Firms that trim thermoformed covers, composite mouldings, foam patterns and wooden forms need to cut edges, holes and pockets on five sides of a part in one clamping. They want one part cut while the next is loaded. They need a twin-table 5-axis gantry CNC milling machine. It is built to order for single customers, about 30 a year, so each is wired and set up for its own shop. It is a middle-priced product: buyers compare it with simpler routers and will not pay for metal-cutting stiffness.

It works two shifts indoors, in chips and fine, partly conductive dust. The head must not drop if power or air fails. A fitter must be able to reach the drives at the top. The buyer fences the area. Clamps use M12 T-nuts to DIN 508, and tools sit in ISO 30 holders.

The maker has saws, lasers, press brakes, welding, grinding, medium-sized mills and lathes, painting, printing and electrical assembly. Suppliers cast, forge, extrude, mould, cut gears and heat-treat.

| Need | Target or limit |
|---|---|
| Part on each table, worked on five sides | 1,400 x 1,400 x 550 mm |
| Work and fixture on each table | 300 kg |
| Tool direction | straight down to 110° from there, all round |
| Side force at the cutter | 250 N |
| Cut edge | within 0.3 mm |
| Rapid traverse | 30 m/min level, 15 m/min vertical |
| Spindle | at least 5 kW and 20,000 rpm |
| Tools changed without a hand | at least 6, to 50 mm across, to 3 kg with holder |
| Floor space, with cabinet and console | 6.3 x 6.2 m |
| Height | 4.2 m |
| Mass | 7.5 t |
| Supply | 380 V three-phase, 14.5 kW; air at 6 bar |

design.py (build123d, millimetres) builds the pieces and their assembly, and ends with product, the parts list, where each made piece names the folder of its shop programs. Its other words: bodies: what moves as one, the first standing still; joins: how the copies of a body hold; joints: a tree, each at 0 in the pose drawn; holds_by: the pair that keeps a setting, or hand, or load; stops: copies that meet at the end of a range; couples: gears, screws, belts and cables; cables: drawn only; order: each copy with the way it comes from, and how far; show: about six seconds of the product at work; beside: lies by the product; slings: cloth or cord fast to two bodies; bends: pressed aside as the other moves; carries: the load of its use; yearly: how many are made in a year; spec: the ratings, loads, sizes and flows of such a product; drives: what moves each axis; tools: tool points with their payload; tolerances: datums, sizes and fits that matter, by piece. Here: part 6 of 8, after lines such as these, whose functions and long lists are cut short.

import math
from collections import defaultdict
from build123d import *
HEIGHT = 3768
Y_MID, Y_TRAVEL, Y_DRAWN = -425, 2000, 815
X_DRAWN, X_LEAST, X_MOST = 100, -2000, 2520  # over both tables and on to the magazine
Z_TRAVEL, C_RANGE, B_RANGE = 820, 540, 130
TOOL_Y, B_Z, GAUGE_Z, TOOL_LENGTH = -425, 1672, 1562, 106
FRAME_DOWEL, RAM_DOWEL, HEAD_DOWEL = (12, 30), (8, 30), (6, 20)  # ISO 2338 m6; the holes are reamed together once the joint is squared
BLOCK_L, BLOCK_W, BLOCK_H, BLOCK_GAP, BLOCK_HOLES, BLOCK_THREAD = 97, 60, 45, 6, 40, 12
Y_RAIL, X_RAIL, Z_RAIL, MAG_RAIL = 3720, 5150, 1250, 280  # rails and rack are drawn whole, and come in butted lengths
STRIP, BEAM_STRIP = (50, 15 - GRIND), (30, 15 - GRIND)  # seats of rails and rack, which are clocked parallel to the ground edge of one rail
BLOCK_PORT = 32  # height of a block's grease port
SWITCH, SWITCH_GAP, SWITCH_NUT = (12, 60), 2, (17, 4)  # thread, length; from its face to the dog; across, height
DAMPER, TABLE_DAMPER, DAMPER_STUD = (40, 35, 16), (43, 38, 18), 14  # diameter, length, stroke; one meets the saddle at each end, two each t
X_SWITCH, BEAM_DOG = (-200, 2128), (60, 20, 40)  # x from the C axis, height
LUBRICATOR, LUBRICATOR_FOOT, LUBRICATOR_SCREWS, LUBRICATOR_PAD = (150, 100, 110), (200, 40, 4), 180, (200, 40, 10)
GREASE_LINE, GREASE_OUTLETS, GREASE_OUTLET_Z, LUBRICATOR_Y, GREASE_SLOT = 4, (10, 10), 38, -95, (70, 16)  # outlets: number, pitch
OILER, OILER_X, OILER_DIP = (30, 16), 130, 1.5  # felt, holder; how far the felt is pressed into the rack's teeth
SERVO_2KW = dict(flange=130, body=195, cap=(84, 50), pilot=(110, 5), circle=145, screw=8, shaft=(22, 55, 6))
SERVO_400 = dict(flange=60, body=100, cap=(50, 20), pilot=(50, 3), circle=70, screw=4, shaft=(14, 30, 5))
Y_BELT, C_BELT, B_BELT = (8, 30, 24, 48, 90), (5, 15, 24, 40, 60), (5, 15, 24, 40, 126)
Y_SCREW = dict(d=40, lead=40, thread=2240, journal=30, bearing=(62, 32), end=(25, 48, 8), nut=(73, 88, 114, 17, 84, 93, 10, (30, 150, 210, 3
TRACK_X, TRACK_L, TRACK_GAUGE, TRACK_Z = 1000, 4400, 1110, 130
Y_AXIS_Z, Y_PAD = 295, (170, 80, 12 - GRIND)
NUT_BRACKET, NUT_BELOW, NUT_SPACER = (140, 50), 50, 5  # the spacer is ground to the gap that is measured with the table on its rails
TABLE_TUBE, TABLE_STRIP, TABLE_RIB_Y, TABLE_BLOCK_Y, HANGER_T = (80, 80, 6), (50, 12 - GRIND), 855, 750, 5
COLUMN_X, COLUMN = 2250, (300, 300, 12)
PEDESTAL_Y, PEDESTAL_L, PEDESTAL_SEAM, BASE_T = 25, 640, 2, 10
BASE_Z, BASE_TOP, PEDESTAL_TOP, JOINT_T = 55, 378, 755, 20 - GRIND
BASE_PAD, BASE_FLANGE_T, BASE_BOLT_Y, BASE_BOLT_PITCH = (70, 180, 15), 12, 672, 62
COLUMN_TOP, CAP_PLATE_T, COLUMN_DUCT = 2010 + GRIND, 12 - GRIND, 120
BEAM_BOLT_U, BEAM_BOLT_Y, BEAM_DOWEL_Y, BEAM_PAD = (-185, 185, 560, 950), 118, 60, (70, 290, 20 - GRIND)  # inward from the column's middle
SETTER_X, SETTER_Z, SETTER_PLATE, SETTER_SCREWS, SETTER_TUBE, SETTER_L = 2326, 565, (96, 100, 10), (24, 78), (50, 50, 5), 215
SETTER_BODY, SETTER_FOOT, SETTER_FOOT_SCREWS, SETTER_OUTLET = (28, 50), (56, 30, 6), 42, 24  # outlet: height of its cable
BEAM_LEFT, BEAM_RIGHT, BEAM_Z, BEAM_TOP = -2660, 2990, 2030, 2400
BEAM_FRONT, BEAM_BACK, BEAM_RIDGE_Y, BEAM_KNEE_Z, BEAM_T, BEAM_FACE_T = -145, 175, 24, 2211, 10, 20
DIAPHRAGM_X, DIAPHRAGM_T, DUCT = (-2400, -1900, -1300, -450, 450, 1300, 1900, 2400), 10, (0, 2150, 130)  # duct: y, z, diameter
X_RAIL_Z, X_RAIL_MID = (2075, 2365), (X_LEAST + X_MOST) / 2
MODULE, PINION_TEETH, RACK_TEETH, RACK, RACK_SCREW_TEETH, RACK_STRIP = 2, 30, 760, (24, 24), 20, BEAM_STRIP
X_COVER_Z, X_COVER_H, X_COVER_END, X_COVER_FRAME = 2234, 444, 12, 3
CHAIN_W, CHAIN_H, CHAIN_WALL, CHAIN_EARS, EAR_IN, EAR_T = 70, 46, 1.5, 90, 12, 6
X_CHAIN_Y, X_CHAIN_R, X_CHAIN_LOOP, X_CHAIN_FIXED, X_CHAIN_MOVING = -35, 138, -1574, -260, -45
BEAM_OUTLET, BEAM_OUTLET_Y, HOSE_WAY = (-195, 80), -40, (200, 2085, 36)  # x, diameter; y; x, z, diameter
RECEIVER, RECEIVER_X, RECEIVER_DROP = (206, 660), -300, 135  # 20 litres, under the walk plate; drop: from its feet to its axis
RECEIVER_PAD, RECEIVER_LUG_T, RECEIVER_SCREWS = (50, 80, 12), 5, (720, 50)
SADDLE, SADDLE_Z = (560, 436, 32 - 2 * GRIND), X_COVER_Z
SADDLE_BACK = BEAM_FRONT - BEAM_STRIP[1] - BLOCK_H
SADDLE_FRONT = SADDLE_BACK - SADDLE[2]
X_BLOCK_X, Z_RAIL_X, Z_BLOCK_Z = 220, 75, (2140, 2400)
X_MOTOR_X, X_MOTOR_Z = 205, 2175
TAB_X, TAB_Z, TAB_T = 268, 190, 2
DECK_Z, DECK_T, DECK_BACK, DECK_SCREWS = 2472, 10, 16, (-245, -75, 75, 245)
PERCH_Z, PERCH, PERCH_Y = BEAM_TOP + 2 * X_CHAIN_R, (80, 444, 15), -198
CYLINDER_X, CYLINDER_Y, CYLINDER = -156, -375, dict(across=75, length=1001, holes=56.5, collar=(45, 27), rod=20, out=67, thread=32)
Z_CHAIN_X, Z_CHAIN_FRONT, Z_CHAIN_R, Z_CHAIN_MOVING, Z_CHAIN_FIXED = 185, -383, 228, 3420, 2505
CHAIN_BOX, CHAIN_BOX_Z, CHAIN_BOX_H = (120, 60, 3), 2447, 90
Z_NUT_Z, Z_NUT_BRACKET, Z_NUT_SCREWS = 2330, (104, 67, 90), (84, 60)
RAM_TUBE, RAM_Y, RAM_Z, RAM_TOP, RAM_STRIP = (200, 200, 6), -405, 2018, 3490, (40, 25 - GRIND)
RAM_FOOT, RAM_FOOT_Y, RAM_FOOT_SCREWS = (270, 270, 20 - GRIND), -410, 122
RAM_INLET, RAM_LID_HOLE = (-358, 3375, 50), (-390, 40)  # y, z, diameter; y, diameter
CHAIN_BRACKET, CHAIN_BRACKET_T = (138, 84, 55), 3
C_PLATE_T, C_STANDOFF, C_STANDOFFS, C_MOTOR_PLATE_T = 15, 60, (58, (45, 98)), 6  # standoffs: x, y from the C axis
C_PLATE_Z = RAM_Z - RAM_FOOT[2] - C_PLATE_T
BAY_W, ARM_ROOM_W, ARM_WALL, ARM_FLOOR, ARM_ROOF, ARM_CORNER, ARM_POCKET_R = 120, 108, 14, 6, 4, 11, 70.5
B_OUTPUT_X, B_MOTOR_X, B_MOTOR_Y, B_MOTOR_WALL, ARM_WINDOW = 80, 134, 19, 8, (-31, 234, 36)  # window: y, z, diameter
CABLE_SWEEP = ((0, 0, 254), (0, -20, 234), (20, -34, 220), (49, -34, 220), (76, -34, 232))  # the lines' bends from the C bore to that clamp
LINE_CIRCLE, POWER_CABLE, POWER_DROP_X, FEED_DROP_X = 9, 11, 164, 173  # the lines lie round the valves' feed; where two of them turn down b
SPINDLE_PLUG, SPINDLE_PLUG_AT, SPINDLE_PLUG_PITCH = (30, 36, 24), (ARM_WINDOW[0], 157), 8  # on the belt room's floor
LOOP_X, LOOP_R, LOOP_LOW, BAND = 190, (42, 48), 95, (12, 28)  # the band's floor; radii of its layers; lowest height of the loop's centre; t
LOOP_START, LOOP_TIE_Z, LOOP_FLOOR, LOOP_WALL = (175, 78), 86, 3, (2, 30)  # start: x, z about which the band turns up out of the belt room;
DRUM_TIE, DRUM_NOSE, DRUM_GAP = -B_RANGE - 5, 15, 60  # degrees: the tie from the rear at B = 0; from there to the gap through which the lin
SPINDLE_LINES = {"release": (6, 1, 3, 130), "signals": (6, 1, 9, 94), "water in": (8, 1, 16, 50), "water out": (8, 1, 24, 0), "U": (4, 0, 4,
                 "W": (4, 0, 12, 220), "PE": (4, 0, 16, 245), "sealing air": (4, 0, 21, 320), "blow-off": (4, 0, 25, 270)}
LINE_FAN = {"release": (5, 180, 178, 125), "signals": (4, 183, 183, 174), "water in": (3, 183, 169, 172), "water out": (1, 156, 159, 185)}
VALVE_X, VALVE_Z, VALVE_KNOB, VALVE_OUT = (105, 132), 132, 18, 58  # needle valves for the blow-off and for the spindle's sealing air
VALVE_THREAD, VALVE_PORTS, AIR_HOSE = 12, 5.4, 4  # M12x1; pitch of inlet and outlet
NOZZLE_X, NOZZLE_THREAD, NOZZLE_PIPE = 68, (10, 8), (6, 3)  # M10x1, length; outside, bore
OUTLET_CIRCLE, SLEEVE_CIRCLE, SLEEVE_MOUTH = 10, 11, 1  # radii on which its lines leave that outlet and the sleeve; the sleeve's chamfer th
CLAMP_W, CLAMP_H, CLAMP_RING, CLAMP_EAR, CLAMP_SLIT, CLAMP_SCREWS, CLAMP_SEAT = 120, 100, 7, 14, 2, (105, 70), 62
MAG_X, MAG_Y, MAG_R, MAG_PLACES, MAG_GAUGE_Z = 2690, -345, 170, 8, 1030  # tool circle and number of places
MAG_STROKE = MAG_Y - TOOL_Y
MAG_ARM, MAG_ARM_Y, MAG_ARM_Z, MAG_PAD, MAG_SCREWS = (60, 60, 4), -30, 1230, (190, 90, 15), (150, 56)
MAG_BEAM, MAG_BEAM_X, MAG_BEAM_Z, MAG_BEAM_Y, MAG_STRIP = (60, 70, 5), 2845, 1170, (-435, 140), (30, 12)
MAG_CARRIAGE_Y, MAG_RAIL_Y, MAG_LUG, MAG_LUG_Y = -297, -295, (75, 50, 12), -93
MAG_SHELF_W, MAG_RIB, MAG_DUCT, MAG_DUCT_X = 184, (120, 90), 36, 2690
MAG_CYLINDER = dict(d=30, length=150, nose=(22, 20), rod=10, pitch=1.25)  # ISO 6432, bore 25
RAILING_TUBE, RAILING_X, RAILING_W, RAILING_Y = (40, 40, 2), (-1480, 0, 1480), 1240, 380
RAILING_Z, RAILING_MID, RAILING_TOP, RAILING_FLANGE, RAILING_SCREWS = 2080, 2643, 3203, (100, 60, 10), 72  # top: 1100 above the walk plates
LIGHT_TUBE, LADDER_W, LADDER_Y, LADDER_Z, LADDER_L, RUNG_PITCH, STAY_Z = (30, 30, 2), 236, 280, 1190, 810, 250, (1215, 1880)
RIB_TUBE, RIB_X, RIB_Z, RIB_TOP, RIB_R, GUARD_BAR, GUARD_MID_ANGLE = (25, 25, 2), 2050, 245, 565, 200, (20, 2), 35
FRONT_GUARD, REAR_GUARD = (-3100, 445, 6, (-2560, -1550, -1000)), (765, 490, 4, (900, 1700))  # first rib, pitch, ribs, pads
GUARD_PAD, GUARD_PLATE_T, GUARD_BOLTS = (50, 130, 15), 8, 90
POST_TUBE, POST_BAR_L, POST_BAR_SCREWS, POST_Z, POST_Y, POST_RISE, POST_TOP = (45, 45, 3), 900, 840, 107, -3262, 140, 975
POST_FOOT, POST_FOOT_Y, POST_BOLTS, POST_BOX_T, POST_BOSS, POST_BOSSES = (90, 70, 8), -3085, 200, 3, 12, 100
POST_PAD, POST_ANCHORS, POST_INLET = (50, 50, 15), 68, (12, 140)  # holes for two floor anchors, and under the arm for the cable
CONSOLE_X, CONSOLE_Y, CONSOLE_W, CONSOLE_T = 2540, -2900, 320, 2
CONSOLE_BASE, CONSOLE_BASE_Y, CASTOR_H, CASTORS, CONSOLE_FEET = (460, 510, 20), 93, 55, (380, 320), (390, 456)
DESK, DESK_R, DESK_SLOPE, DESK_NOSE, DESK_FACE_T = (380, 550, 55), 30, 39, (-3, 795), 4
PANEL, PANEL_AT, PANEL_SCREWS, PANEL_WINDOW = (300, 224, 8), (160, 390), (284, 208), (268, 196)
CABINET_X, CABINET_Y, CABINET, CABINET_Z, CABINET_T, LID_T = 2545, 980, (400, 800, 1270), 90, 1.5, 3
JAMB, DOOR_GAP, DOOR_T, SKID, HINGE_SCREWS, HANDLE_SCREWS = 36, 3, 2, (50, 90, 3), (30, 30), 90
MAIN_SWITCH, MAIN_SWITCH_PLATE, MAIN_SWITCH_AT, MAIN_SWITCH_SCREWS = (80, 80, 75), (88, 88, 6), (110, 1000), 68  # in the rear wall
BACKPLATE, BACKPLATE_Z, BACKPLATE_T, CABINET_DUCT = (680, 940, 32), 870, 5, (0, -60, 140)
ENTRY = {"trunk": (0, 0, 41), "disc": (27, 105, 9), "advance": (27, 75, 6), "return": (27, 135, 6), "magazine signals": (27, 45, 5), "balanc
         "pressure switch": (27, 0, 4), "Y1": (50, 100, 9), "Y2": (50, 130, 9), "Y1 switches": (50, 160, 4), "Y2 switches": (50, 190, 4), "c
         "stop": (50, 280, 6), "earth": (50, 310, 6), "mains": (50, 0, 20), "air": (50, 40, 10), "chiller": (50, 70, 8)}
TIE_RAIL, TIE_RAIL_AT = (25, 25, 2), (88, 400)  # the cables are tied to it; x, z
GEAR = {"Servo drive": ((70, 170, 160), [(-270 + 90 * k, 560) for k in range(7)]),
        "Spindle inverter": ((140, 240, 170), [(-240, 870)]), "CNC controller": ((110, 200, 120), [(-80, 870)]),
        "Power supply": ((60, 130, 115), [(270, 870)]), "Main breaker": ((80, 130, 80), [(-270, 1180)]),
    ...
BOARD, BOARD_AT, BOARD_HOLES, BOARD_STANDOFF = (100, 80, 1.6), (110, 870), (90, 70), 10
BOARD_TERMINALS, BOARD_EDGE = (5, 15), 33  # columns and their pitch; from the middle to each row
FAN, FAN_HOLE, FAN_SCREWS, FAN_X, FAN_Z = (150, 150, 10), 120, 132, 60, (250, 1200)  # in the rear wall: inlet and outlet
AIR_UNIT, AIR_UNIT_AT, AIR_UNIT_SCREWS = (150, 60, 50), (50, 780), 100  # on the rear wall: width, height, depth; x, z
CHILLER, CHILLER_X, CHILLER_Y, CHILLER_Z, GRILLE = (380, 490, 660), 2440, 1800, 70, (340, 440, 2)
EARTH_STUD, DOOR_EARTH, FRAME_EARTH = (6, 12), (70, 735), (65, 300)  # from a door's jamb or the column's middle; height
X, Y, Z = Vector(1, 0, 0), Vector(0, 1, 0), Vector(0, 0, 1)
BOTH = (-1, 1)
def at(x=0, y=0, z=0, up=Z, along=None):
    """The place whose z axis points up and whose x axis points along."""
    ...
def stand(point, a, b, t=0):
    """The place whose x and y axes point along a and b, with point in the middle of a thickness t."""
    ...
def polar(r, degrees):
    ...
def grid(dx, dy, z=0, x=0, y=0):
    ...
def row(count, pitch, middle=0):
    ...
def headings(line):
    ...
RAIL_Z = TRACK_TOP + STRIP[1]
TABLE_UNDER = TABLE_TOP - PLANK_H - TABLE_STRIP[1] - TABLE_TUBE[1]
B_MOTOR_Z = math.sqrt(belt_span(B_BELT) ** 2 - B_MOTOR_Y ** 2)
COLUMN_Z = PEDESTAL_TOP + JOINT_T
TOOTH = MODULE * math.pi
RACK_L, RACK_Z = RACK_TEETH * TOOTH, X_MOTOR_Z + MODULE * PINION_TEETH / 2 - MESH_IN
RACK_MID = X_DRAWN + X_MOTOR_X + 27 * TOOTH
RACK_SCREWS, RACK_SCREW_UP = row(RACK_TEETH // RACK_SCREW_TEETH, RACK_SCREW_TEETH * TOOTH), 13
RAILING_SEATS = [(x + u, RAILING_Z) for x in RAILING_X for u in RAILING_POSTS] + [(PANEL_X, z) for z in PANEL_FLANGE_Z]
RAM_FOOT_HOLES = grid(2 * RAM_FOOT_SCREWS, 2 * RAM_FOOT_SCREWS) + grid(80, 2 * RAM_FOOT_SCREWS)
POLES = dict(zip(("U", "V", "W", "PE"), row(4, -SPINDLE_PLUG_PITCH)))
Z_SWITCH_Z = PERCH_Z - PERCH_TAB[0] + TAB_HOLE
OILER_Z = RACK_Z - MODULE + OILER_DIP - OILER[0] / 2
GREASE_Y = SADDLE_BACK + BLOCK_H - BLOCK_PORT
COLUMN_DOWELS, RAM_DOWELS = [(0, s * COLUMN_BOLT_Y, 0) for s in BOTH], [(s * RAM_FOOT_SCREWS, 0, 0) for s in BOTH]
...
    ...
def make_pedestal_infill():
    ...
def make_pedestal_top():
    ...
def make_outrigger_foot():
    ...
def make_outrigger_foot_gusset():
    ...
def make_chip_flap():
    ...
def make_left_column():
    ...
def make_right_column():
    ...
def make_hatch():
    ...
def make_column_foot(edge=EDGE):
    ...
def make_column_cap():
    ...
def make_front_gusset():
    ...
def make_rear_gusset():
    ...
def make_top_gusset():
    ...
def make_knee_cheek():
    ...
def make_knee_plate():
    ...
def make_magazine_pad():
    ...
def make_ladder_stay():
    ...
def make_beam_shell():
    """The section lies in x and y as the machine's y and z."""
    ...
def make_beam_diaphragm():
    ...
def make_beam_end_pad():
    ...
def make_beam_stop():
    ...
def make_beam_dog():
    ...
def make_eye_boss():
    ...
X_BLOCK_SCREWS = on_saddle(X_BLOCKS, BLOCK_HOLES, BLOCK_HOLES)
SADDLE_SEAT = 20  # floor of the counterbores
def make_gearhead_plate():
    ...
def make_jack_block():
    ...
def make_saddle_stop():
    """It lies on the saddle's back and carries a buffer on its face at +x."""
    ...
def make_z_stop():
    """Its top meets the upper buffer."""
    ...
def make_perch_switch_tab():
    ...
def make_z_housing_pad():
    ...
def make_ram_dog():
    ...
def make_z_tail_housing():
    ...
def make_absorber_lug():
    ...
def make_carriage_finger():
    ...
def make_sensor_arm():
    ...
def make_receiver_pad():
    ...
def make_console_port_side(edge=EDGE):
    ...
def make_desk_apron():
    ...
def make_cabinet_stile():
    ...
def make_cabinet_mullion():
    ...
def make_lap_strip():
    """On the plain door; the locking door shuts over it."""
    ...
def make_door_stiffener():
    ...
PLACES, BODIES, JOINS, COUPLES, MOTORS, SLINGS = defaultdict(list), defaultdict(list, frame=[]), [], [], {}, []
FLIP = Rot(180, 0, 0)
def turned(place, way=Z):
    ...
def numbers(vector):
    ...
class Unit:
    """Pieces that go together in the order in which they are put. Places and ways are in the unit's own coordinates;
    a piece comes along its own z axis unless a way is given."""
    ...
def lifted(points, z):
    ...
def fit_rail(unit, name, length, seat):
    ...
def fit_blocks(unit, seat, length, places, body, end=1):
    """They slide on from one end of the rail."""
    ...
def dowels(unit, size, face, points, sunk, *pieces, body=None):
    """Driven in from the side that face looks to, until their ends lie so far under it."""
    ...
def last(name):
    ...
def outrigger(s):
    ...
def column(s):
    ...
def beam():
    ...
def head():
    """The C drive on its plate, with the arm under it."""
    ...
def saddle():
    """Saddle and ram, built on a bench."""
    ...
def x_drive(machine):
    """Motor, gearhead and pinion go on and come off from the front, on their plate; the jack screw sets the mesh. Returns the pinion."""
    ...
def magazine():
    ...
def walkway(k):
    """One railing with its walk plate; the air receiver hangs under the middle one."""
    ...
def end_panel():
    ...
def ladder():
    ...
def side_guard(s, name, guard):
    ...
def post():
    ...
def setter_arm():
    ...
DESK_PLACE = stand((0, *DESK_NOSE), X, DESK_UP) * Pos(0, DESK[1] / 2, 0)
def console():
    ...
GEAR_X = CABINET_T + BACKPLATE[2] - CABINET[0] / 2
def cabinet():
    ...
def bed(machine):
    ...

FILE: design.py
def bridge(machine):
    for s in BOTH:
        base, flange = outrigger(s)
        machine.add(base, s * X, 1000)
        machine.screw("Screw M12x25", flange, [(end * BASE_BOLT_Y, z, BASE_FLANGE_T) for end in BOTH for z in row(3, BASE_BOLT_PITCH)])
        machine.add(column(s), Z)
        machine.screw("Screw M16x40", Pos(s * COLUMN_X, PEDESTAL_Y, COLUMN_Z), COLUMN_HOLES)
        dowels(machine, FRAME_DOWEL, Pos(s * COLUMN_X, PEDESTAL_Y, COLUMN_Z), COLUMN_DOWELS, JOINT_T + FRAME_DOWEL[1] / 2, last("Column foot"), last("Pedestal top"))
    machine.add(beam(), Z)
    for end in BOTH:
        machine.screw("Screw M16x30", at(0, end * BEAM_BOLT_Y, COLUMN_TOP - CAP_PLATE_T, -Z), [(s * (COLUMN_X - u), 0, 0) for s in BOTH for u in BEAM_BOLT_U], aside=[end * Y * 900])
    for k, s in enumerate(BOTH, 1):
        under = at(s * (COLUMN_X - BEAM_BOLT_U[0]), 0, COLUMN_TOP - CAP_PLATE_T, -Z)
        dowels(machine, FRAME_DOWEL, under, [(0, y, 0) for y in row(2, 2 * BEAM_DOWEL_Y)], FRAME_DOWEL[1], f"Column cap-{k}", f"Beam end pad-{k}")
    for z in X_RAIL_Z:
        seat = at(X_RAIL_MID, BEAM_FRONT - BEAM_STRIP[1], z, -Y)
        fit_rail(machine, "X rail", X_RAIL, seat)
        fit_blocks(machine, seat, X_RAIL, row(2, 2 * X_BLOCK_X, X_DRAWN - X_RAIL_MID), "saddle")
    seat = at(RACK_MID, BEAM_FRONT - RACK_STRIP[1], RACK_Z, -Y)
    rack, = machine.put("Rack", seat)
    machine.screw("Screw M6x30", seat, [(x, RACK_SCREW_UP, RACK[0] - 7) for x in RACK_SCREWS])
    machine.add(saddle(), -Y, 800)
    machine.screw("Screw M8x30", at(X_DRAWN, SADDLE_BACK, SADDLE_Z, -Y), lifted(X_BLOCK_SCREWS, SADDLE_SEAT), "saddle", 400)
    machine.add(head(), [-Z * 300, -Y * 500])
    machine.screw("Screw M8x30", at(X_DRAWN, RAM_FOOT_Y, C_PLATE_Z, -Z), RAM_FOOT_HOLES, "ram")
    dowels(machine, RAM_DOWEL, Pos(X_DRAWN, RAM_FOOT_Y, RAM_Z), RAM_DOWELS, RAM_FOOT[2] + C_PLATE_T - 1, "Ram foot-1", "C plate-1", body="ram")
    COUPLES.append({"follows": "X pinion", "drive": "X", "ratio": -360 / (PINION_TEETH * TOOTH), "between": [x_drive(machine), rack]})


EARS = [(0, y, 0) for y in row(2, CHAIN_EARS)]


def bolt(unit, name, face, t, body):
    """A chain's two ears are bolted behind a plate that is t thick."""
    unit.screw(name, face, EARS, body)
    unit.screw("Nut M5", face * Pos(0, 0, -t - EAR_T) * FLIP, EARS, body, 15, [Z * 150 if turned(face).Z < 0.5 else Y * 5 - Z * 60])


def covers(machine):
    """The beam's bellows and the two energy chains."""
    for s, end, side in ((-1, BEAM_LEFT, "left"), (1, BEAM_RIGHT, "right")):
        plate = stand((end + s * X_COVER_END / 2, SADDLE_FRONT, X_COVER_Z), Z, Y, X_COVER_END)
        machine.put("Bellows end", plate, way=s * X)
        machine.put("Screw M5x20", *[at(end + s * X_COVER_END, BEAM_FRONT - BEAM_STRIP[1] / 2, z, s * X) for z in X_RAIL_Z], travel=60)
        cover, = machine.put(f"Pleated way cover {side}", at(X_DRAWN + s * SADDLE[0] / 2, SADDLE_FRONT, X_COVER_Z, -Y, s * X), body="saddle")
        for x, body in ((X_DRAWN + s * TAB_X, "saddle"), (end + s * X_COVER_END / 2, "frame")):
            machine.screw("Button screw M5x10", at(x, SADDLE_FRONT - TAB_T, X_COVER_Z, -Y), [(0, z, 0) for z in row(2, 2 * TAB_Z)], body)
        SLINGS.append([cover, "frame", "saddle"])
    chain, = machine.put("Energy chain carrier X", at(X_CHAIN_LOOP, X_CHAIN_Y, BEAM_TOP + X_CHAIN_R, -Y), way=-X)
    machine.screw("Screw M5x12", Pos(X_CHAIN_FIXED - EAR_IN, X_CHAIN_Y, BEAM_TOP + EAR_T), EARS)
    bolt(machine, "Screw M5x30", Pos(X_CHAIN_MOVING - EAR_IN, X_CHAIN_Y, PERCH_Z + PERCH[2]), PERCH[2], "saddle")
    SLINGS.append([chain, "frame", "saddle"])
    chain, = machine.put("Energy chain carrier Z", at(X_DRAWN + Z_CHAIN_X, Z_CHAIN_FRONT + Z_CHAIN_R, HEIGHT - Z_CHAIN_R, X, -Z), way=Z, body="saddle")
    bolt(machine, "Button screw M5x16", at(X_DRAWN + Z_CHAIN_X, DECK_BACK + CHAIN_BOX[1], Z_CHAIN_FIXED + EAR_IN, Y, Z), CHAIN_BOX[2], "saddle")
    bolt(machine, "Button screw M5x16", at(X_DRAWN + Z_CHAIN_X, Z_CHAIN_FRONT - CHAIN_BRACKET_T, Z_CHAIN_MOVING + EAR_IN, -Y, Z), CHAIN_BRACKET_T, "ram")
    SLINGS.append([chain, "saddle", "ram"])


def fittings(machine):
    machine.add(magazine(), X, 1000)
    machine.screw("Screw M10x25", at(MAG_ARM_X, MAG_ARM_Y, MAG_ARM_Z, X), grid(*MAG_SCREWS))
    boom, face = setter_arm()
    machine.add(boom, -Y)
    machine.screw("Screw M6x16", face, lifted(SETTER_HOLES, SETTER_PLATE[2]))
    for k in range(len(RAILING_X)):
        machine.add(walkway(k), Y)
    machine.add(end_panel(), Y)
    machine.put("Screw M8x20", *[at(u, RAILING_BACK, z, Y) for x, z in RAILING_SEATS for u in row(2, RAILING_SCREWS, x)], travel=60)
    tank = Pos(RECEIVER_X, WALK_Y, RECEIVER_Z)
    machine.put("Air receiver", tank, way=Y, travel=600)
    machine.screw("Screw M8x16", tank * FLIP, grid(*RECEIVER_SCREWS, RECEIVER_LUG_T - RECEIVER_DROP))
    machine.add(ladder(), Y)
    machine.put("Screw M8x16", *[at(x, LADDER_Y - LIGHT_TUBE[1] / 2 + LIGHT_TUBE[2], z, Y) for x in row(2, LADDER_W - LIGHT_TUBE[0], -COLUMN_X) for z in STAY_Z], travel=60)
    for s in BOTH:
        for name, guard in (("Front", FRONT_GUARD), ("Rear", REAR_GUARD)):
            machine.add(side_guard(s, name, guard), s * X, 800)
            machine.put("Screw M8x20", *[at(s * (GUARD_X + GUARD_PLATE_T), y, z, s * X) for y in guard[3] for z in row(2, GUARD_BOLTS, RIB_Z)], travel=60)
    bar, stem = at(0, POST_BAR_Y, POST_Z, -Y), post()
    stem.put("Post bar", bar * Pos(-POST_BAR_L / 2, 0, 0), way=Y)
    stem.screw("Screw M8x16", bar * FLIP, [(x, 0, POST_TUBE[2] - POST_TUBE[1] / 2) for x in row(2, POST_BOLTS)], travel=80)
    machine.add(stem, -Y, 1000)
    machine.screw("Screw M8x16", bar, [(x, 0, POST_TUBE[2] - POST_TUBE[1] / 2) for x in row(2, POST_BAR_SCREWS)], travel=80)
    machine.add(console(), X, 1000)
    machine.add(cabinet(), X, 1000)
    chiller = Pos(CHILLER_X, CHILLER_Y, 0)
    machine.bought(X, ("Chiller", chiller), ("Chiller grille", chiller * at(CHILLER[0] / 2, 0, CHILLER_Z + 90 + GRILLE[1] / 2, X)), travel=1000)


MACHINE = Unit("machine")
bed(MACHINE)
bridge(MACHINE)
covers(MACHINE)
fittings(MACHINE)


# ---------------------------------------------------------------- cables and hoses
def corners(body, *points, r=None, x=0):
    """Corners of a run on one body; r is the radius of their bends, if more than the cable's least."""
    return [(body, Vector(*p) + X * x, r) for p in points]


def in_arm(*points, r=None):
    """Corners in the head, from the crossing of the B and C axes."""
    return corners("head", *[(x, TOOL_Y + y, B_Z + z) for x, y, z in points], r=r, x=X_DRAWN)


def lane(run, u, v):
    """The run that lies u and v beside this one and doesn't twist."""
    ways, side, out = headings([p for _, p, _ in run]), Vector(u, v, 0), []
    for (body, point, r), a, b in zip(run, [ways[0], *ways], [*ways, ways[-1]]):
        out.append((body, point + side - a * (side.dot(b) / (1 + a.dot(b))), r - side.dot(b) if r in (X_BEND, Z_BEND) else r))
        side -= (a + b) * (side.dot(b) / (1 + a.dot(b)))
    return out


def cable(d, run, finish="black rubber", then=()):
    """then: further points, each with its body and its direction, that follow the run's end."""
    points = [p for _, p, _ in run]
    ways, lengths = headings(points), [(b - a).length for a, b in zip(points, points[1:])]
    through = [[run[0][0], points[0], ways[0]]]
    for k, (body, point, r) in enumerate(run[1:-1], 1):
        a, b = ways[k - 1], ways[k]
        reach = min((r or 3.5 * d) * math.tan(math.radians(a.get_angle(b) / 2)), *[0.49 * (1 + (i in (0, len(ways) - 1))) * lengths[i] for i in (k - 1, k)])
        middle = [[body, point + (b - a) * (reach * (1 - math.sqrt(0.5))), (a + b).normalized()]] * (reach > 80)  # a chain's quarter circle
        through += [[body, point - a * reach, a], *middle, [body, point + b * reach, b]] if reach > 1 else [[body, point, b]]
    through.append([run[-1][0], points[-1], ways[-1]])
    return {"d": d, "finish": finish, "through": [[body, [round(v, 1) for v in p], numbers(way)] for body, p, way in [*through, *then]]}


def terminal(name, k=0, shift=0):
    """From a unit in the cabinet forward, and down past the tie rail toward the hole in the floor."""
    (_, h, depth), (y, z) = GEAR[name][0], GEAR[name][1][k]
    x, y, z = CABINET_X + GEAR_X + depth + 8, CABINET_Y + y + shift, z - 0.3 * h
    return corners("frame", (x, y, z), (CABINET_X + 110, y, z), (CABINET_X + 110, y, TIE_RAIL_AT[1] - 60))


def to_plug(axis, body, lead=70):
    place = MOTORS[axis]["plug"]
    return corners(body, (place * Pos(0, 0, lead)).position, place.position)


EARTH = "#9ab61e plastic"
BALANCE_LANE = (25, 0)
FLOOR_Z, RISE_X, DUCT_Y = 34, COLUMN_X - 20, CABINET_Y + CABINET_DUCT[1]
X_RUNS, Z_RUNS = (BEAM_TOP + CHAIN_H / 2, PERCH_Z - CHAIN_H / 2), (Z_CHAIN_FRONT + 2 * Z_CHAIN_R - CHAIN_H / 2, Z_CHAIN_FRONT + CHAIN_H / 2)
X_BEND, Z_BEND = X_CHAIN_R - CHAIN_H / 2, Z_CHAIN_R - CHAIN_H / 2
TO_BEAM = corners("frame", (CABINET_X, DUCT_Y, 250), (CABINET_X, DUCT_Y, FLOOR_Z), (RISE_X, DUCT_Y, FLOOR_Z), (RISE_X, 0, FLOOR_Z), (RISE_X, 0, DUCT[1]), r=45)
TO_SADDLE = (TO_BEAM + corners("frame", (100, 0, DUCT[1]), (BEAM_OUTLET[0] + 12, X_CHAIN_Y, DUCT[1]), (BEAM_OUTLET[0] + 12, X_CHAIN_Y, X_RUNS[0]), r=45)
             + corners("frame", (X_CHAIN_LOOP - X_BEND, X_CHAIN_Y, X_RUNS[0]), r=X_BEND) + corners("saddle", (X_CHAIN_LOOP - X_BEND, X_CHAIN_Y, X_RUNS[1]), r=X_BEND)
             + corners("saddle", (-70, X_CHAIN_Y, X_RUNS[1]), r=45, x=X_DRAWN))
TO_RAM = (TO_SADDLE + corners("saddle", (70, Z_RUNS[0], X_RUNS[1]), (70, Z_RUNS[0], 2418), (Z_CHAIN_X, Z_RUNS[0], 2418), r=45, x=X_DRAWN)
          + corners("saddle", (Z_CHAIN_X, Z_RUNS[0], HEIGHT - CHAIN_H / 2), r=Z_BEND, x=X_DRAWN) + corners("ram", (Z_CHAIN_X, Z_RUNS[1], HEIGHT - CHAIN_H / 2), r=Z_BEND, x=X_DRAWN)
          + corners("ram", (Z_CHAIN_X, Z_RUNS[1], RAM_INLET[1]), r=32, x=X_DRAWN))
# The lines are tied at the Z chain's end and clamped in the head's bay, and lie loose between: C twists them there, so cables and hoses are torsion grades
# for 360 degrees a metre. B twists none: from the spindle to the drum's tie they turn as one with it, and from there to the guide's tie they only bend.
IN_RAM = TO_RAM + corners("ram", (50, RAM_INLET[0], RAM_INLET[1]), (0, TOOL_Y, 3250), r=45, x=X_DRAWN)
TO_ARM = IN_RAM + corners("head", (0, TOOL_Y, B_Z + HEAD_PLATE_Z + 60), x=X_DRAWN)
TO_WINDOW = TO_ARM + in_arm(*CABLE_SWEEP, (110, *ARM_WINDOW[:2]), (B_WALL_X, *ARM_WINDOW[:2]), r=35)
INNER, OUTER = [lane(TO_WINDOW, *polar(LINE_CIRCLE, 60 * k)) for k in range(6)], [lane(TO_WINDOW, *polar(16, 30 + 60 * k)) for k in range(6)]


def entry(name, z):
    """Down through the cabinet's floor."""
    u, v = polar(*ENTRY[name][:2])
    return corners("frame", (CABINET_X + u, DUCT_Y + v, 250), (CABINET_X + u, DUCT_Y + v, z))


def from_floor(name, k, y):
    """Out of the cabinet and along the floor to the line y, in the k-th place beside the trunk."""
    down = entry(name, 6 + k % 2 * 10)
    return down + corners("frame", (RISE_X - 40 - 11 * k, *tuple(down[1][1])[1:]), (RISE_X - 40 - 11 * k, y, 6))


def from_chiller(k):
    x, y = CHILLER_X - CHILLER[0] / 2, CHILLER_Y - 100 + 40 * k
    return corners("frame", (x, y, 300), (x - 60, y, 300), (x - 60, y, FLOOR_Z), (RISE_X, DUCT_Y + 60, FLOOR_Z))


def switch_tail(k, body, lead=25, name="Overtravel switch"):
    return corners(body, *[(PLACES[name][k] * Pos(0, 0, SWITCH[1] + z)).position for z in (0, lead)])


def board_terminal(column, side):
    """From a terminal's mouth, on the upper (1) or lower (-1) edge of the relay board, straight up or down."""
    x, y, z = CABINET_X + GEAR_X + BOARD_STANDOFF + BOARD[2] + 4, CABINET_Y + BOARD_AT[0] + row(*BOARD_TERMINALS)[column], BOARD_AT[1] + side * (BOARD_EDGE + 4)
    return corners("frame", (x, y, z), (x, y, z + side * 30))


def tail(name, k, body="frame", depth=36, lead=25, aside=0):
    """Out of the back of a copy."""
    return corners(body, *[(PLACES[name][k] * Pos(aside, 0, -z)).position for z in (depth, depth + lead)])


def earth_tail(k, body):
    """Out of the ring terminal on the frame (0) or on a door."""
    return corners(body, *[(PLACES["Ring terminal"][k] * Pos(x, 0, z)).position for x, z in ((20, 3), (50, 3), (90, 30))])


def cabinet_wiring():
    unit = lambda name, k=0, shift=-14: terminal(name, k, shift)[:1]
    isolator = lambda u: corners("frame", *[(CABINET_X + MAIN_SWITCH_AT[0] + u, CABINET_Y + CABINET[1] / 2 - MAIN_SWITCH[2] - y, MAIN_SWITCH_AT[1] + 25) for y in (CABINET_T, 45)])
    mains = [[isolator(u), unit("Main breaker", 0, u), unit("Mains filter", 0, u), unit("Contactor", 0, u), unit("Contactor", 1, u), unit("Drive breakers", 0, u - 74)] for u in (-16, -8, 0)]
    bus = [unit("CNC controller", 0, -30), unit("Spindle inverter", 0, 32), *[unit("Servo drive", k, 14) for k in range(7)]]
    torque_off = [unit("Safety relay", 0, 15), unit("Spindle inverter", 0, 42), *[unit("Servo drive", k, 8) for k in range(7)]]
    fan, supply = corners("frame", (CABINET_X + FAN_X, CABINET_Y + CABINET[1] / 2 - 55, FAN_Z[0] + 56))[:1], lambda shift: unit("Power supply", 0, shift)
    outlets = [tail("Outlet", k, depth=8) for k in range(2)]
    links = ([(6.5, a, b, "black rubber") for phase in mains for a, b in zip(phase, phase[1:])]
             + [(6.5, unit("Main breaker", 0, 7 * k + 7), unit("Branch breakers", 0, 7 * k - 19), "black rubber") for k in range(3)]
             + [(6.5, isolator(16), unit("Branch breakers", 0, 2), "blue plastic"), (13, unit("Drive breakers", 0, -58), unit("Spindle inverter"), "black rubber")]
             + [(9, unit("Drive breakers", 0, 20 * k - 40), unit("Servo drive", k), "black rubber") for k in range(7)]
             + [(9, unit("Branch breakers", 0, 5 * k + 8), end, "black rubber") for k, end in enumerate((supply(-18), *outlets))]
             + [(8, unit("Braking resistor", k, 0), end, "black rubber") for k, end in enumerate((unit("Spindle inverter", 0, 20), unit("Servo drive", 6, -22)))]
             + [(8, unit("Servo drive", k, -22), unit("Servo drive", k + 1, -22), "black rubber") for k in range(6)]
             + [(5, a, b, "green plastic") for a, b in zip(bus, bus[1:])] + [(4, a, b, "yellow plastic") for a, b in zip(torque_off, torque_off[1:])]
             + [(6, unit("Earth block", 0, 12 * k - 36), end, EARTH) for k, end in enumerate((isolator(28), earth_tail(1, "plain door"), earth_tail(2, "locking door")))]
             + [(4, a, b, "blue plastic") for a, b in (
                 (supply(-8), unit("CNC controller", 0, 32)), (supply(0), unit("Safety relay")), (supply(8), unit("Valve island", 0, 28)), (supply(16), fan),
                 (unit("CNC controller", 0, 37), unit("Valve island", 0, -18)),
                 (unit("CNC controller", 0, 26), unit("Valve island", 0, 22)), (unit("CNC controller", 0, 21), unit("Safety relay", 0, -9)),
                 (unit("Safety relay", 0, 4), unit("Contactor", 0, 14)), (unit("Safety relay", 0, 9), unit("Contactor", 1, 14)), (unit("Safety relay", 0, -3), board_terminal(0, -1)),
                 *[(unit("CNC controller", 0, 5 * k - 27), board_terminal(k, 1)) for k in range(1, 5)],
                 (board_terminal(1, -1), unit("Servo drive", 2, 22)), (board_terminal(2, -1), unit("Servo drive", 0, 22)),
                 *[(board_terminal(k, -1), unit("Valve island", 0, 5 + 4 * k)) for k in (3, 4)])])
    found = []
    for k, (d, a, b, finish) in enumerate(links):
        x = CABINET_X + 24 + k % 9 * 5
        (_, ya, za), (_, yb, zb) = a[-1][1], b[-1][1]
        found.append(cable(d, a + corners("frame", (x, ya, za), *[(x, yb, za)] * (min(abs(ya - yb), abs(za - zb)) > 60), (x, yb, zb)) + b[::-1], finish))
    return found


def button_wiring():
    """The console's screen, port and buttons hang on the keyboard, but for the stop button and the overtravel release, which share the safety relay's cable;
    the post's three are linked in their box."""
    socket = lambda k: corners("frame", *[(PLACES["Keyboard"][0] * Pos(-120 + 30 * k, 20, -z)).position for z in (30, 62)])
    ends = [*[tail(f"{colour} button", k) for colour in ("Blue", "Green") for k in range(2)], tail("Black button", 3), tail("Screen", 0, depth=40), tail("Console port", 0, depth=20, lead=60)]
    return ([cable(4, socket(k) + end[::-1], "grey rubber") for k, end in enumerate(ends)] + [cable(4, tail("Stop button", 1, lead=35) + tail("Black button", 2, lead=35)[::-1], "grey rubber")]
            + [cable(2, tail("Stop button", 0, lead=7, aside=u + 10 * k - 5) + tail("Black button", k, lead=7, aside=u)[::-1], "grey rubber") for k in range(2) for u in row(2, 5)])


def grease_lines():
    """From each lubricator to its guide blocks and its ball nut, and on the saddle to the rack's oiler."""
    runs, outlets, inner = [], row(*GREASE_OUTLETS), TABLE_BLOCK_Y - BLOCK_L / 2
    for k, s in enumerate(BOTH):
        body, middle, under = f"Y{k + 1} table", Vector(s * TRACK_X, Y_MID - s * Y_DRAWN, 0), TABLE_UNDER - 30
        x, _, z = (PLACES["Lubricator"][k] * Pos(0, -LUBRICATOR[1] / 2, GREASE_OUTLET_Z)).position - middle
        flange, rim = (NUT_BRACKET[1] + Y_SCREW["nut"][3]) / 2, Y_AXIS_Z + Y_SCREW["nut"][4] / 2  # the nut is fed from above, clear of the bearing housing
        ways = [(outlets[5], [(x - s * 60, 80, under - 8), (0, 80, under - 8), (0, 80, rim + 45), (0, flange, rim + 45), (0, flange, rim)])]
        for end in BOTH:
            for rail, outlet, y in ((s * TRACK_GAUGE / 2, outlets[7], 140), (-s * TRACK_GAUGE / 2, outlets[6], 110)):
                ways.append((end * outlet, [(x - s * 60, end * y, under), (rail, end * y, under), (rail, end * (inner - 40), under), *[(rail, end * u, RAIL_Z + BLOCK_PORT) for u in (inner - 40, inner)]]))
        runs += [corners(body, *[middle + Vector(*p) for p in [(x, y, z), (x, y, under), *way]]) for y, way in ways]
    z, front, port_y = DECK_TOP + GREASE_OUTLET_Z, SADDLE_FRONT - 6, SADDLE_FRONT - BLOCK_H + BLOCK_PORT
    behind = lambda k, x, height: (k, [(outlets[k], GREASE_Y, z), (outlets[k], GREASE_Y, height), (x, GREASE_Y, height)])
    before = lambda k, x, y, *rest: (k, [(outlets[k], GREASE_Y + 15, z), (x, y, z), *rest])
    ways = [behind(6, OILER_X - OILER[1] / 2, OILER_Z), before(0, -113, front, (-113, front, Z_NUT_Z + 7), (-28, front, Z_NUT_Z + 7))]
    for s, (low_z, high_z, high_x, low_x) in zip(BOTH, ((1, 2, 3, 4), (9, 8, 7, 5))):
        (low, high), beside_ = [height + BLOCK_L / 2 for height in Z_BLOCK_Z], s * (Z_RAIL_X + BLOCK_W / 2 + 3)
        ways += [behind(k, s * (X_BLOCK_X - BLOCK_L / 2), height) for k, height in zip((low_x, high_x), X_RAIL_Z)]
        ways += [before(high_z, s * Z_RAIL_X, port_y, (s * Z_RAIL_X, port_y, high)),
                 before(low_z, beside_, front, (beside_, front, low + 70), (s * Z_RAIL_X, port_y, low + 30), (s * Z_RAIL_X, port_y, low))]
    runs += [corners("saddle", (outlets[k], LUBRICATOR_Y - LUBRICATOR[1] / 2, z), *way, x=X_DRAWN) for k, way in ways]
    return [cable(GREASE_LINE, run, "black plastic") for run in runs]


def balance_hoses():
    """A thin hose keeps the receiver filled; a wide one lets the balance cylinder breathe into it."""
    x, z = HOSE_WAY[:2]
    outside = lambda u: corners("frame", (RECEIVER_X + RECEIVER[1] / 2 + RECEIVER_PAD[0], WALK_Y, RECEIVER_Z - 2 * u), (x + u, WALK_Y, RECEIVER_Z - 2 * u), (x + u, WALK_Y, z), (x + u, 90, z))
    to_cylinder = corners("saddle", (-70, -120, 2720), (CYLINDER_X, -200, 2712), (CYLINDER_X, CYLINDER_Y + CYLINDER["across"] / 2, 2712), x=X_DRAWN)
    feed = terminal("Valve island", 0, 12) + lane(TO_BEAM + corners("frame", (x + 60, 0, DUCT[1])), *polar(*ENTRY["balance"][:2]))
    return [cable(ENTRY["balance"][2], feed + outside(8)[::-1], "blue plastic"), cable(12, outside(-6) + lane(TO_SADDLE, *BALANCE_LANE)[len(TO_BEAM):] + to_cylinder, "blue plastic")]


def air_inlet():
    """From the air service unit, round the cabinet's rear skid: the hose to the valve island, and the pressure switch's cable to the controller."""
    (width, height, depth), place, runs = AIR_UNIT, PLACES["Air service unit"][0], []
    for name, source, aside, way, finish in (("air", terminal("Valve island", 0, -30), 20, ((width / 2 + 50, 0), (width / 2, 0)), "blue plastic"),
                                             ("pressure switch", terminal("CNC controller", 0, 2), 35, ((width / 3, -height), (width / 3, -height / 2)), "grey rubber")):
        down, end = entry(name, 6), corners("frame", *[(place * Pos(*p, depth / 2)).position for p in way])
        (x0, _, z), (x1, y1, _) = down[1][1], end[0][1]
        x, y = CABINET_X - CABINET[0] / 2 - aside, CABINET_Y + CABINET[1] / 2 - SKID[0] - aside
        runs.append(cable(ENTRY[name][2], source + down + corners("frame", (x0, y, z), (x, y, z), (x, y1 + aside, z), (x1, y1 + aside, z)) + end, finish))
    return runs


def past_window(run, x, r=None):
    """The run, drawn on through the arm's window to a corner at x."""
    body, point, _ = run[-1]
    return run[:-1] + corners(body, (x, point.Y, point.Z), r=r, x=X_DRAWN)


def passing(body, point, way):
    """A point that a line passes in the head, from the crossing of the B and C axes."""
    return [[body, Vector(X_DRAWN, TOOL_Y, B_Z) + Vector(*point), way]]


def bow(body, centre, u, v, r, start, end):
    """Points and directions on an arc in the head, without the first; its angles count from u toward v."""
    steps = math.ceil(abs(end - start) / 45)
    spokes = [polar(1, start + (end - start) * k / steps) for k in range(1, steps + 1)]
    return [passing(body, centre + (u * a + v * b) * r, (v * a - u * b) * math.copysign(1, end - start))[0] for a, b in spokes]


def across_b(name, run, finish="blue plastic"):
    """A line that goes on from run: up out of the belt room, over the loop, round the drum and in through its gap, and straight along the sleeve."""
    d, layer, rise, angle = SPINDLE_LINES[name]
    x, r, bend, nose, (x0, z0) = LOOP_X + rise, LOOP_R[layer], 3 * d, DRUM_TIE - DRUM_NOSE, LOOP_START
    crown, curl, place = LOOP_LOW + r * math.radians(B_RANGE) / 2, Vector(x, *polar(r - bend, nose)), Vector(x, *polar(SLEEVE_CIRCLE, angle))
    heading = math.degrees(math.atan2(curl.Z - place.Z, curl.Y - place.Y) - math.asin(bend / (curl - place).length))
    out = Vector(0, *polar(1, heading))
    way = (bow("head", Vector(x0, -r, z0), X, Z, x - x0, -180, 0) + passing("head", (x, -r, LOOP_TIE_Z), Z) + passing("head", (x, -r, crown), Z)
           + bow("head", Vector(x, 0, crown), Y, Z, r, 180, 0) + passing("wrist", (x, r, 0), -Z) + bow("wrist", X * x, Y, Z, r, 0, DRUM_TIE)
           + bow("wrist", X * x, Y, Z, r, DRUM_TIE, nose) + bow("wrist", curl, Y, Z, bend, nose, nose - (nose + 90 - heading) % 360)
           + passing("wrist", place + out * bend, -out) * ((curl - place).dot(out) > bend + 1) + bow("wrist", place + (out - X) * bend, X, -out, bend, 0, 90))
    if name == "blow-off":
        way += (passing("wrist", (NOZZLE_X + bend, 0, -LINE_CIRCLE), -X) + bow("wrist", Vector(NOZZLE_X + bend, 0, -LINE_CIRCLE - bend), Z, -X, bend, 0, 90)
                + passing("wrist", (NOZZLE_X, 0, NOZZLE_THREAD[1] - CLAMP_H / 2), -Z))
    else:
        way += passing("wrist", (OUTLET_X, *polar(OUTLET_CIRCLE, angle)), -X)
    return cable(d, run + in_arm((2 * x0 - x, -r, z0 + 10), (2 * x0 - x, -r, z0)), finish, way)

def spindle_lines():
    """The power cable ends at the plug; the spindle's four single cores go on from there, in a flat copper braid that is left out."""
    (y, z), x = SPINDLE_PLUG_AT, B_FLOOR_X + SPINDLE_PLUG[2] / 2
    r = (INNER[0][-1][1].Z - B_Z - z) / 2
    to_inlet = bow("head", Vector(POWER_DROP_X - r, y, z + r), Z, X, r, 0, 180) + passing("head", (x, y, z), -X)
    found = [cable(POWER_CABLE, terminal("Spindle inverter") + past_window(INNER[0], POWER_DROP_X - r), "orange rubber", to_inlet)]
    for name, source, first, finish in (("signals", terminal("CNC controller"), 0, "grey rubber"), ("release", terminal("Valve island"), 0, "blue plastic"),
                                        ("water in", from_chiller(0), 3, "blue plastic"), ("water out", from_chiller(1), 3, "blue plastic")):
        k, drop_x, meet_x, meet_z = LINE_FAN[name]
        found.append(across_b(name, source + past_window(INNER[k], drop_x)[first:] + in_arm((meet_x, -LOOP_R[1], meet_z)), finish))
    for name, up in POLES.items():
        leg = 2 * LOOP_START[0] - LOOP_X - SPINDLE_LINES[name][2]
        found.append(across_b(name, in_arm((x, -LOOP_R[0], z + up), (leg, -LOOP_R[0], z + up)), EARTH if name == "PE" else "black rubber"))
    return found


def head_hoses():
    """The middle hose of the bundle feeds both needle valves through a Y piece; theirs join the band, and cross B with it."""
    (low, high), y = row(2, VALVE_PORTS, VALVE_Z), ARM_WINDOW[0]
    port = lambda x, y, z: in_arm((x, -ARM_ROOM_W / 2, z), (x, y, z))
    feed = terminal("Valve island", 0, -6) + past_window(TO_WINDOW, FEED_DROP_X, FEED_DROP_X - B_WALL_X) + in_arm((FEED_DROP_X, y, high), (VALVE_X[1] + 20, y, high))
    return ([cable(6, feed, "blue plastic")] + [cable(AIR_HOSE, feed[-1:] + port(x, y, high)[::-1], "blue plastic") for x in VALVE_X]
            + [across_b(name, port(x, 1 - LOOP_R[0], low)) for name, x in zip(("blow-off", "sealing air"), VALVE_X)])


def setter_cable():
    """Up inside the right pedestal, and out through the setter's arm."""
    x, y, z = SETTER_X - 16, -20, SETTER_SEAT + SETTER_OUTLET
    way = corners("frame", (x, y, 6), (x, y, SETTER_Z), *[(SETTER_X, *p) for p in (
        (SETTER_ROOT + 80, SETTER_Z), (SETTER_HOLE_Y, SETTER_Z), (SETTER_HOLE_Y, z), (TOOL_Y - SETTER_BODY[0] / 2, z))])
    return cable(ENTRY["setter"][2], terminal("CNC controller", 0, -5) + from_floor("setter", 7, y) + way, "grey rubber")


def cables():
    drive = lambda k: terminal("Servo drive", k)
    found = spindle_lines()
    loop = [(x, TOOL_Y + y, B_Z + B_MOTOR_Z) for x, y in ((-68, -22), (-68, B_MOTOR_Y), (B_MOTOR_X - SERVO_400["body"] - SERVO_400["cap"][1], B_MOTOR_Y))]
    found += [cable(6, drive(0) + INNER[2][:len(TO_ARM) + 1] + corners("head", *loop, x=X_DRAWN)),
              cable(8, drive(1) + OUTER[1][:len(IN_RAM)] + to_plug("C", "ram", 400)),
              cable(9, drive(2) + OUTER[0][:len(TO_RAM)] + corners("ram", (0, RAM_LID_HOLE[0], RAM_INLET[1]), (0, RAM_LID_HOLE[0], RAM_LID_TOP + 10), x=X_DRAWN) + to_plug("Z", "ram")),
              cable(9, drive(3) + OUTER[3][:len(TO_SADDLE)] + corners("saddle", (90, -20, 2560), (X_MOTOR_X + 10, -20, 2560), (X_MOTOR_X + 10, SADDLE_FRONT - 25, 2560), x=X_DRAWN) + to_plug("X", "saddle", 200))]
    for k, axis in enumerate(("Y1", "Y2")):
        plug_, (front, rear) = to_plug(axis, "frame", 100 - 12 * k), [switch_tail(2 * k + i, "frame") for i in range(2)]
        (x, y, _), (rx, _, rz) = plug_[0][1], rear[1][1]
        found += [cable(9, drive(4 + k) + from_floor(axis, k, y) + corners("frame", (x, y, 6)) + plug_), cable(4, front + rear[::-1], "grey rubber"),
                  cable(4, terminal("Safety relay", 0, 6 * k) + from_floor(f"{axis} switches", 2 + k, 440 + 8 * k)
                        + corners("frame", (rx - 10, 440 + 8 * k, 6), (rx - 10, 870, 6), (rx - 10, 870, rz)) + rear[::-1], "grey rubber")]
    for k, (x, way) in enumerate(((-225, [(-225, SADDLE_FRONT - 6, Z_SWITCH_Z), (-225, SADDLE_FRONT - 6, X_SWITCH[1] + 80)]), (-210, []))):
        over = corners("saddle", (-70, -100 - 8 * k, Z_SWITCH_Z + 15), (x, -100 - 8 * k, Z_SWITCH_Z), *way, x=X_DRAWN)
        found.append(cable(4, terminal("Safety relay", 0, -6 - 5 * k) + OUTER[2 + 2 * k][:len(TO_SADDLE)] + over + switch_tail(4 + k, "saddle", 35)[::-1], "grey rubber"))
    barrel = lambda u, y, z=MAG_BEAM_Z: corners("frame", (MAG_DUCT_X + u, -85, MAG_ARM_Z - 7), (MAG_DUCT_X + u + 18, -85, z), (MAG_DUCT_X + 45, y, z), (MAG_CYLINDER_X - MAG_CYLINDER["d"] / 2, y, z))
    for name, source, (u, v), end, finish in (
            ("disc", drive(6), (0, 5), corners("frame", (MAG_DUCT_X, -110, MAG_ARM_Z), (MAG_X, -160, MAG_ARM_Z - 50)) + to_plug("disc", "carriage", 50), "black rubber"),
            ("advance", terminal("Valve island", 0, -12), (-7, -7), barrel(-7, MAG_LUG_Y + 145), "blue plastic"),
            ("return", terminal("Valve island", 0, -24), (7, -7), barrel(7, MAG_LUG_Y + 25), "blue plastic"),
            ("magazine signals", terminal("CNC controller", 0, 8), (0, -7), barrel(0, MAG_LUG_Y + 127), "grey rubber")):
        y, z, rise = MAG_ARM_Y + u, MAG_ARM_Z + v, lane(TO_BEAM, *polar(*ENTRY[name][:2]))[:4]
        found.append(cable(ENTRY[name][2], source + rise + corners("frame", (rise[3][1].X, y, z), (end[0][1].X, y, z)) + end, finish))
    rear, front = [corners("frame", *[(MAG_CYLINDER_X - MAG_CYLINDER["d"] / 2 - u, MAG_LUG_Y + y, MAG_BEAM_Z) for u in (0, 20)]) for y in (127, 127 - MAG_STROKE)]  # the reed switches
    slack = corners("frame", (MAG_DUCT_X - 60, MAG_LUG_Y + 60, MAG_BEAM_Z - 20)) + corners("carriage", (MAG_X - 85, MAG_Y + 100, MAG_BEAM_Z), (MAG_X - 85, MAG_Y - 90, MAG_BEAM_Z + 20))
    found += [cable(4, rear + front[::-1], "grey rubber"), cable(4, rear + slack + switch_tail(0, "carriage", name="Pocket sensor")[::-1], "grey rubber")]
    desk = Pos(CONSOLE_X, CONSOLE_Y, 0) * DESK_PLACE * Pos(0, PANEL_AT[0] - DESK[1] / 2 + 44, DESK[2] - 30)
    inlet_y, foot_y = POST_ROOT - POST_INLET[1], CONSOLE_Y + CONSOLE_BASE_Y
    to_desk = lambda name, k, u: from_floor(name, k, 300 - u) + corners("frame", (TRACK_X + 300 + u, 300 - u, 6), (TRACK_X + 300 + u, u - 2400, 6), *[(CONSOLE_X + u, y, z) for y, z in ((u - 2400, 6), (foot_y, 6), (foot_y, 700))])
    isolator = corners("frame", *[(CABINET_X + x, CABINET_Y + CABINET[1] / 2 - 45, z) for x, z in ((MAIN_SWITCH_AT[0] + 5, MAIN_SWITCH_AT[1] - MAIN_SWITCH[1] / 2), (MAIN_SWITCH_AT[0] + 5, TIE_RAIL_AT[1] - 40))])
    cord = from_chiller(3)
    found += [cable(9, terminal("CNC controller", 0, 15) + to_desk("console", 4, 0) + corners("frame", (desk * Pos(0, 0, -60)).position, desk.position), "grey rubber"),
              cable(6, terminal("Safety relay", 0, -14) + to_desk("stop", 6, 10) + tail("Stop button", 1, lead=45)[::-1], "grey rubber"),
              cable(6, terminal("Earth block", 0, 12) + entry("earth", 6) + corners("frame", *[(COLUMN_X + FRAME_EARTH[0], y, z) for y, z in ((DUCT_Y - 60, 6), (470, 6), (470, 180))]) + earth_tail(0, "frame")[::-1], EARTH),
              cable(8, terminal("Branch breakers", 0, 14) + entry("chiller", 6) + corners("frame", (cord[2][1].X, cord[2][1].Y - 300, 6), (cord[2][1].X, cord[2][1].Y, 6)) + cord[1::-1]),
              cable(6, terminal("Safety relay", 0, 18) + from_floor("post", 5, 320) + corners("frame", (0, 320, 6), (0, inlet_y, 6), (0, inlet_y, POST_Z), (0, POST_Y + POST_RISE, POST_Z), (0, POST_Y, POST_Z + POST_RISE), (0, POST_Y, POST_TOP - 43)) + tail("Stop button", 0, lead=7)[::-1], "grey rubber"),
              cable(20, isolator + entry("mains", 10) + corners("frame", (CABINET_X + 140, DUCT_Y + 300, 10)))]
    return found + [setter_cable()] + air_inlet() + head_hoses() + balance_hoses() + grease_lines() + cabinet_wiring() + button_wiring()


# ---------------------------------------------------------------- assembly
def copies(name, piece):
    return [place * piece for place in PLACES[name]]


if __name__ == "__main__":
    assembly = Compound(children=[
        *copies("Pleated way cover long", make_track_bellows(COVER_LENGTHS[0])),  # Pleated way cover long
        *copies("Pleated way cover short", make_track_bellows(COVER_LENGTHS[1])),  # Pleated way cover short
        *copies("Pleated way cover left", make_beam_bellows(X_COVER_LENGTHS[0], X_COVER_LONGEST[0])),  # Pleated way cover left
        *copies("Pleated way cover right", make_beam_bellows(X_COVER_LENGTHS[1], X_COVER_LONGEST[1])),  # Pleated way cover right
        *copies("Energy chain carrier X", make_energy_chain(*X_CHAIN)),  # Energy chain carrier X
        *copies("Energy chain carrier Z", make_energy_chain(*Z_CHAIN)),  # Energy chain carrier Z
        *copies("Sleeper", make_sleeper()),  # Sleeper
        *copies("Track tube", make_track_tube()),  # Track tube
        *copies("Cross tube", make_cross_tube()),  # Cross tube
        *copies("Bearing pad", make_bearing_pad()),  # Bearing pad
        *copies("Drive pad", make_drive_pad()),  # Drive pad
        *copies("Track end", make_track_end()),  # Track end
        *copies("Cover bracket", make_cover_bracket()),  # Cover bracket
        *copies("Cover plate", make_cover_plate()),  # Cover plate
        *copies("Track strip", make_track_strip()),  # Track strip
        *copies("Sleeper cap", make_sleeper_cap()),  # Sleeper cap
        *copies("Track foot", make_track_foot()),  # Track foot
        *copies("Track foot gusset", make_track_foot_gusset()),  # Track foot gusset
        *copies("Tie pad", make_tie_pad()),  # Tie pad
        *copies("Base pad", make_base_pad()),  # Base pad
        *copies("Guard pad", make_guard_pad()),  # Guard pad
        *copies("Post pad", make_post_pad()),  # Post pad
        *copies("Levelling foot", make_levelling_foot()),  # Levelling foot
        *copies("Y rail", make_rail(Y_RAIL)),  # Y rail
        *copies("Guide block", make_guide_block()),  # Guide block
        *copies("Buffer block", make_buffer_block()),  # Buffer block
        *copies("Buffer", make_buffer(DAMPER)),  # Buffer
        *copies("Table buffer", make_buffer(TABLE_DAMPER)),  # Table buffer
        *copies("Block shoe", make_block_shoe()),  # Block shoe
        *copies("Track switch tab", make_track_switch_tab()),  # Track switch tab
        *copies("Lubricator pad", make_lubricator_pad()),  # Lubricator pad
        *copies("Beam end pad", make_beam_end_pad()),  # Beam end pad
        *copies("Beam stop", make_beam_stop()),  # Beam stop
        *copies("Beam dog", make_beam_dog()),  # Beam dog
        *copies("Perch switch tab", make_perch_switch_tab()),  # Perch switch tab
        *copies("Gearhead plate", make_gearhead_plate()),  # Gearhead plate
        *copies("Jack block", make_jack_block()),  # Jack block
        *copies("Absorber lug", make_absorber_lug()),  # Absorber lug
        *copies("Carriage finger", make_carriage_finger()),  # Carriage finger
        *copies("Sensor arm", make_sensor_arm()),  # Sensor arm
        *copies("Cabinet stile", make_cabinet_stile()),  # Cabinet stile
        *copies("Cabinet mullion", make_cabinet_mullion()),  # Cabinet mullion
        *copies("Lap strip", make_lap_strip()),  # Lap strip
        *copies("Door stiffener", make_door_stiffener()),  # Door stiffener
        *copies("Striker", make_striker()),  # Striker
        *copies("Nut spacer", make_nut_spacer()),  # Nut spacer
        *copies("Y tail housing", make_y_tail_housing()),  # Y tail housing
        *copies("Z tail housing", make_z_tail_housing()),  # Z tail housing
        *copies("Z stop", make_z_stop()),  # Z stop
        *copies("Saddle stop", make_saddle_stop()),  # Saddle stop
        *copies("Console port side", make_console_port_side()),  # Console port side
        *copies("Desk apron", make_desk_apron()),  # Desk apron
        *copies("Z housing pad", make_z_housing_pad()),  # Z housing pad
        *copies("Ram dog", make_ram_dog()),  # Ram dog
        *copies("Receiver pad", make_receiver_pad()),  # Receiver pad
        *copies("Overtravel switch", make_limit_switch()),  # Overtravel switch
        *copies("Y ball screw", make_ball_screw(Y_SCREW)),  # Y ball screw
        *copies("Y ball nut", make_ball_nut(Y_SCREW)),  # Y ball nut
        *copies("Y nut bracket", make_y_nut_bracket()),  # Y nut bracket
        *copies("Y housing", make_y_housing()),  # Y housing
        *copies("Y bearing outer", make_bearing_outer(Y_SCREW)),  # Y bearing outer
        *copies("Y bearing inner", make_bearing_inner(Y_SCREW)),  # Y bearing inner
        *copies("Y bearing cover", make_y_bearing_cover()),  # Y bearing cover
        *copies("Y lock nut", make_lock_nut(Y_SCREW)),  # Y lock nut
        *copies("Y key", make_parallel_key(Y_SCREW)),  # Y key
        *copies("Motor stand foot", make_motor_stand_foot()),  # Motor stand foot
        *copies("Motor stand", make_motor_stand()),  # Motor stand
        *copies("Axis motor case", make_servo_case(SERVO_2KW)),  # Axis motor case
        *copies("Axis motor rotor", make_servo_rotor(SERVO_2KW)),  # Axis motor rotor
        *copies("Axis motor pulley", make_keyed_pulley(Y_BELT, Y_BELT[2], SERVO_2KW["shaft"], -1)),  # Axis motor pulley
        *copies("Motor plug", make_motor_plug()),  # Motor plug
        *copies("Y belt", make_belt(Y_BELT)),  # Y belt
        *copies("Y screw pulley", make_keyed_pulley(Y_BELT, Y_BELT[3], Y_SCREW["end"], 1)),  # Y screw pulley
        *copies("Tie angle", make_tie_angle()),  # Tie angle
        *copies("Tie rib", make_tie_rib()),  # Tie rib
        *copies("Tie tube", make_tie_tube()),  # Tie tube
        *copies("Tie cheek", make_tie_cheek()),  # Tie cheek
        *copies("Table side", make_table_side()),  # Table side
        *copies("Table end", make_table_end()),  # Table end
        *copies("Table beam", make_table_beam()),  # Table beam
        *copies("Table outer rib", make_table_outer_rib()),  # Table outer rib
        *copies("Table inner rib", make_table_inner_rib()),  # Table inner rib
        *copies("Table hanger", make_table_hanger()),  # Table hanger
        *copies("Table strip", make_table_strip()),  # Table strip
        *copies("Table riser", make_table_riser()),  # Table riser
        *copies("Riser foot", make_riser_foot()),  # Riser foot
        *copies("Edge plank", make_edge_plank()),  # Edge plank
        *copies("Plank", make_plank()),  # Plank
        *copies("Outrigger floor", make_outrigger_floor()),  # Outrigger floor
        *copies("Lower pedestal", make_lower_pedestal()),  # Lower pedestal
        *copies("Wing wall", make_wing_wall()),  # Wing wall
        *copies("Pedestal infill", make_pedestal_infill()),  # Pedestal infill
        *copies("Outrigger top", make_outrigger_top()),  # Outrigger top
        *copies("Outrigger flange", make_outrigger_flange()),  # Outrigger flange
        *copies("Upper pedestal", make_upper_pedestal()),  # Upper pedestal
        *copies("Pedestal top", make_pedestal_top()),  # Pedestal top
        *copies("Chip flap", make_chip_flap()),  # Chip flap
        *copies("Outrigger foot", make_outrigger_foot()),  # Outrigger foot
        *copies("Outrigger foot gusset", make_outrigger_foot_gusset()),  # Outrigger foot gusset
        *copies("Column foot", make_column_foot()),  # Column foot
        *copies("Left column", make_left_column()),  # Left column
        *copies("Column cap", make_column_cap()),  # Column cap
        *copies("Front gusset", make_front_gusset()),  # Front gusset
        *copies("Top gusset", make_top_gusset()),  # Top gusset
        *copies("Rear gusset", make_rear_gusset()),  # Rear gusset
        *copies("Knee cheek", make_knee_cheek()),  # Knee cheek
        *copies("Knee plate", make_knee_plate()),  # Knee plate
        *copies("Ladder stay", make_ladder_stay()),  # Ladder stay
        *copies("Hatch", make_hatch()),  # Hatch
        *copies("Setter pedestal", make_setter_pedestal()),  # Setter pedestal
        *copies("Earth stud", make_earth_stud()),  # Earth stud
        *copies("Ring terminal", make_ring_terminal()),  # Ring terminal
        *copies("Right column", make_right_column()),  # Right column
        *copies("Magazine pad", make_magazine_pad()),  # Magazine pad
        *copies("Beam shell", make_beam_shell()),  # Beam shell
        *copies("Beam diaphragm", make_beam_diaphragm()),  # Beam diaphragm
        *copies("Eye boss", make_eye_boss()),  # Eye boss
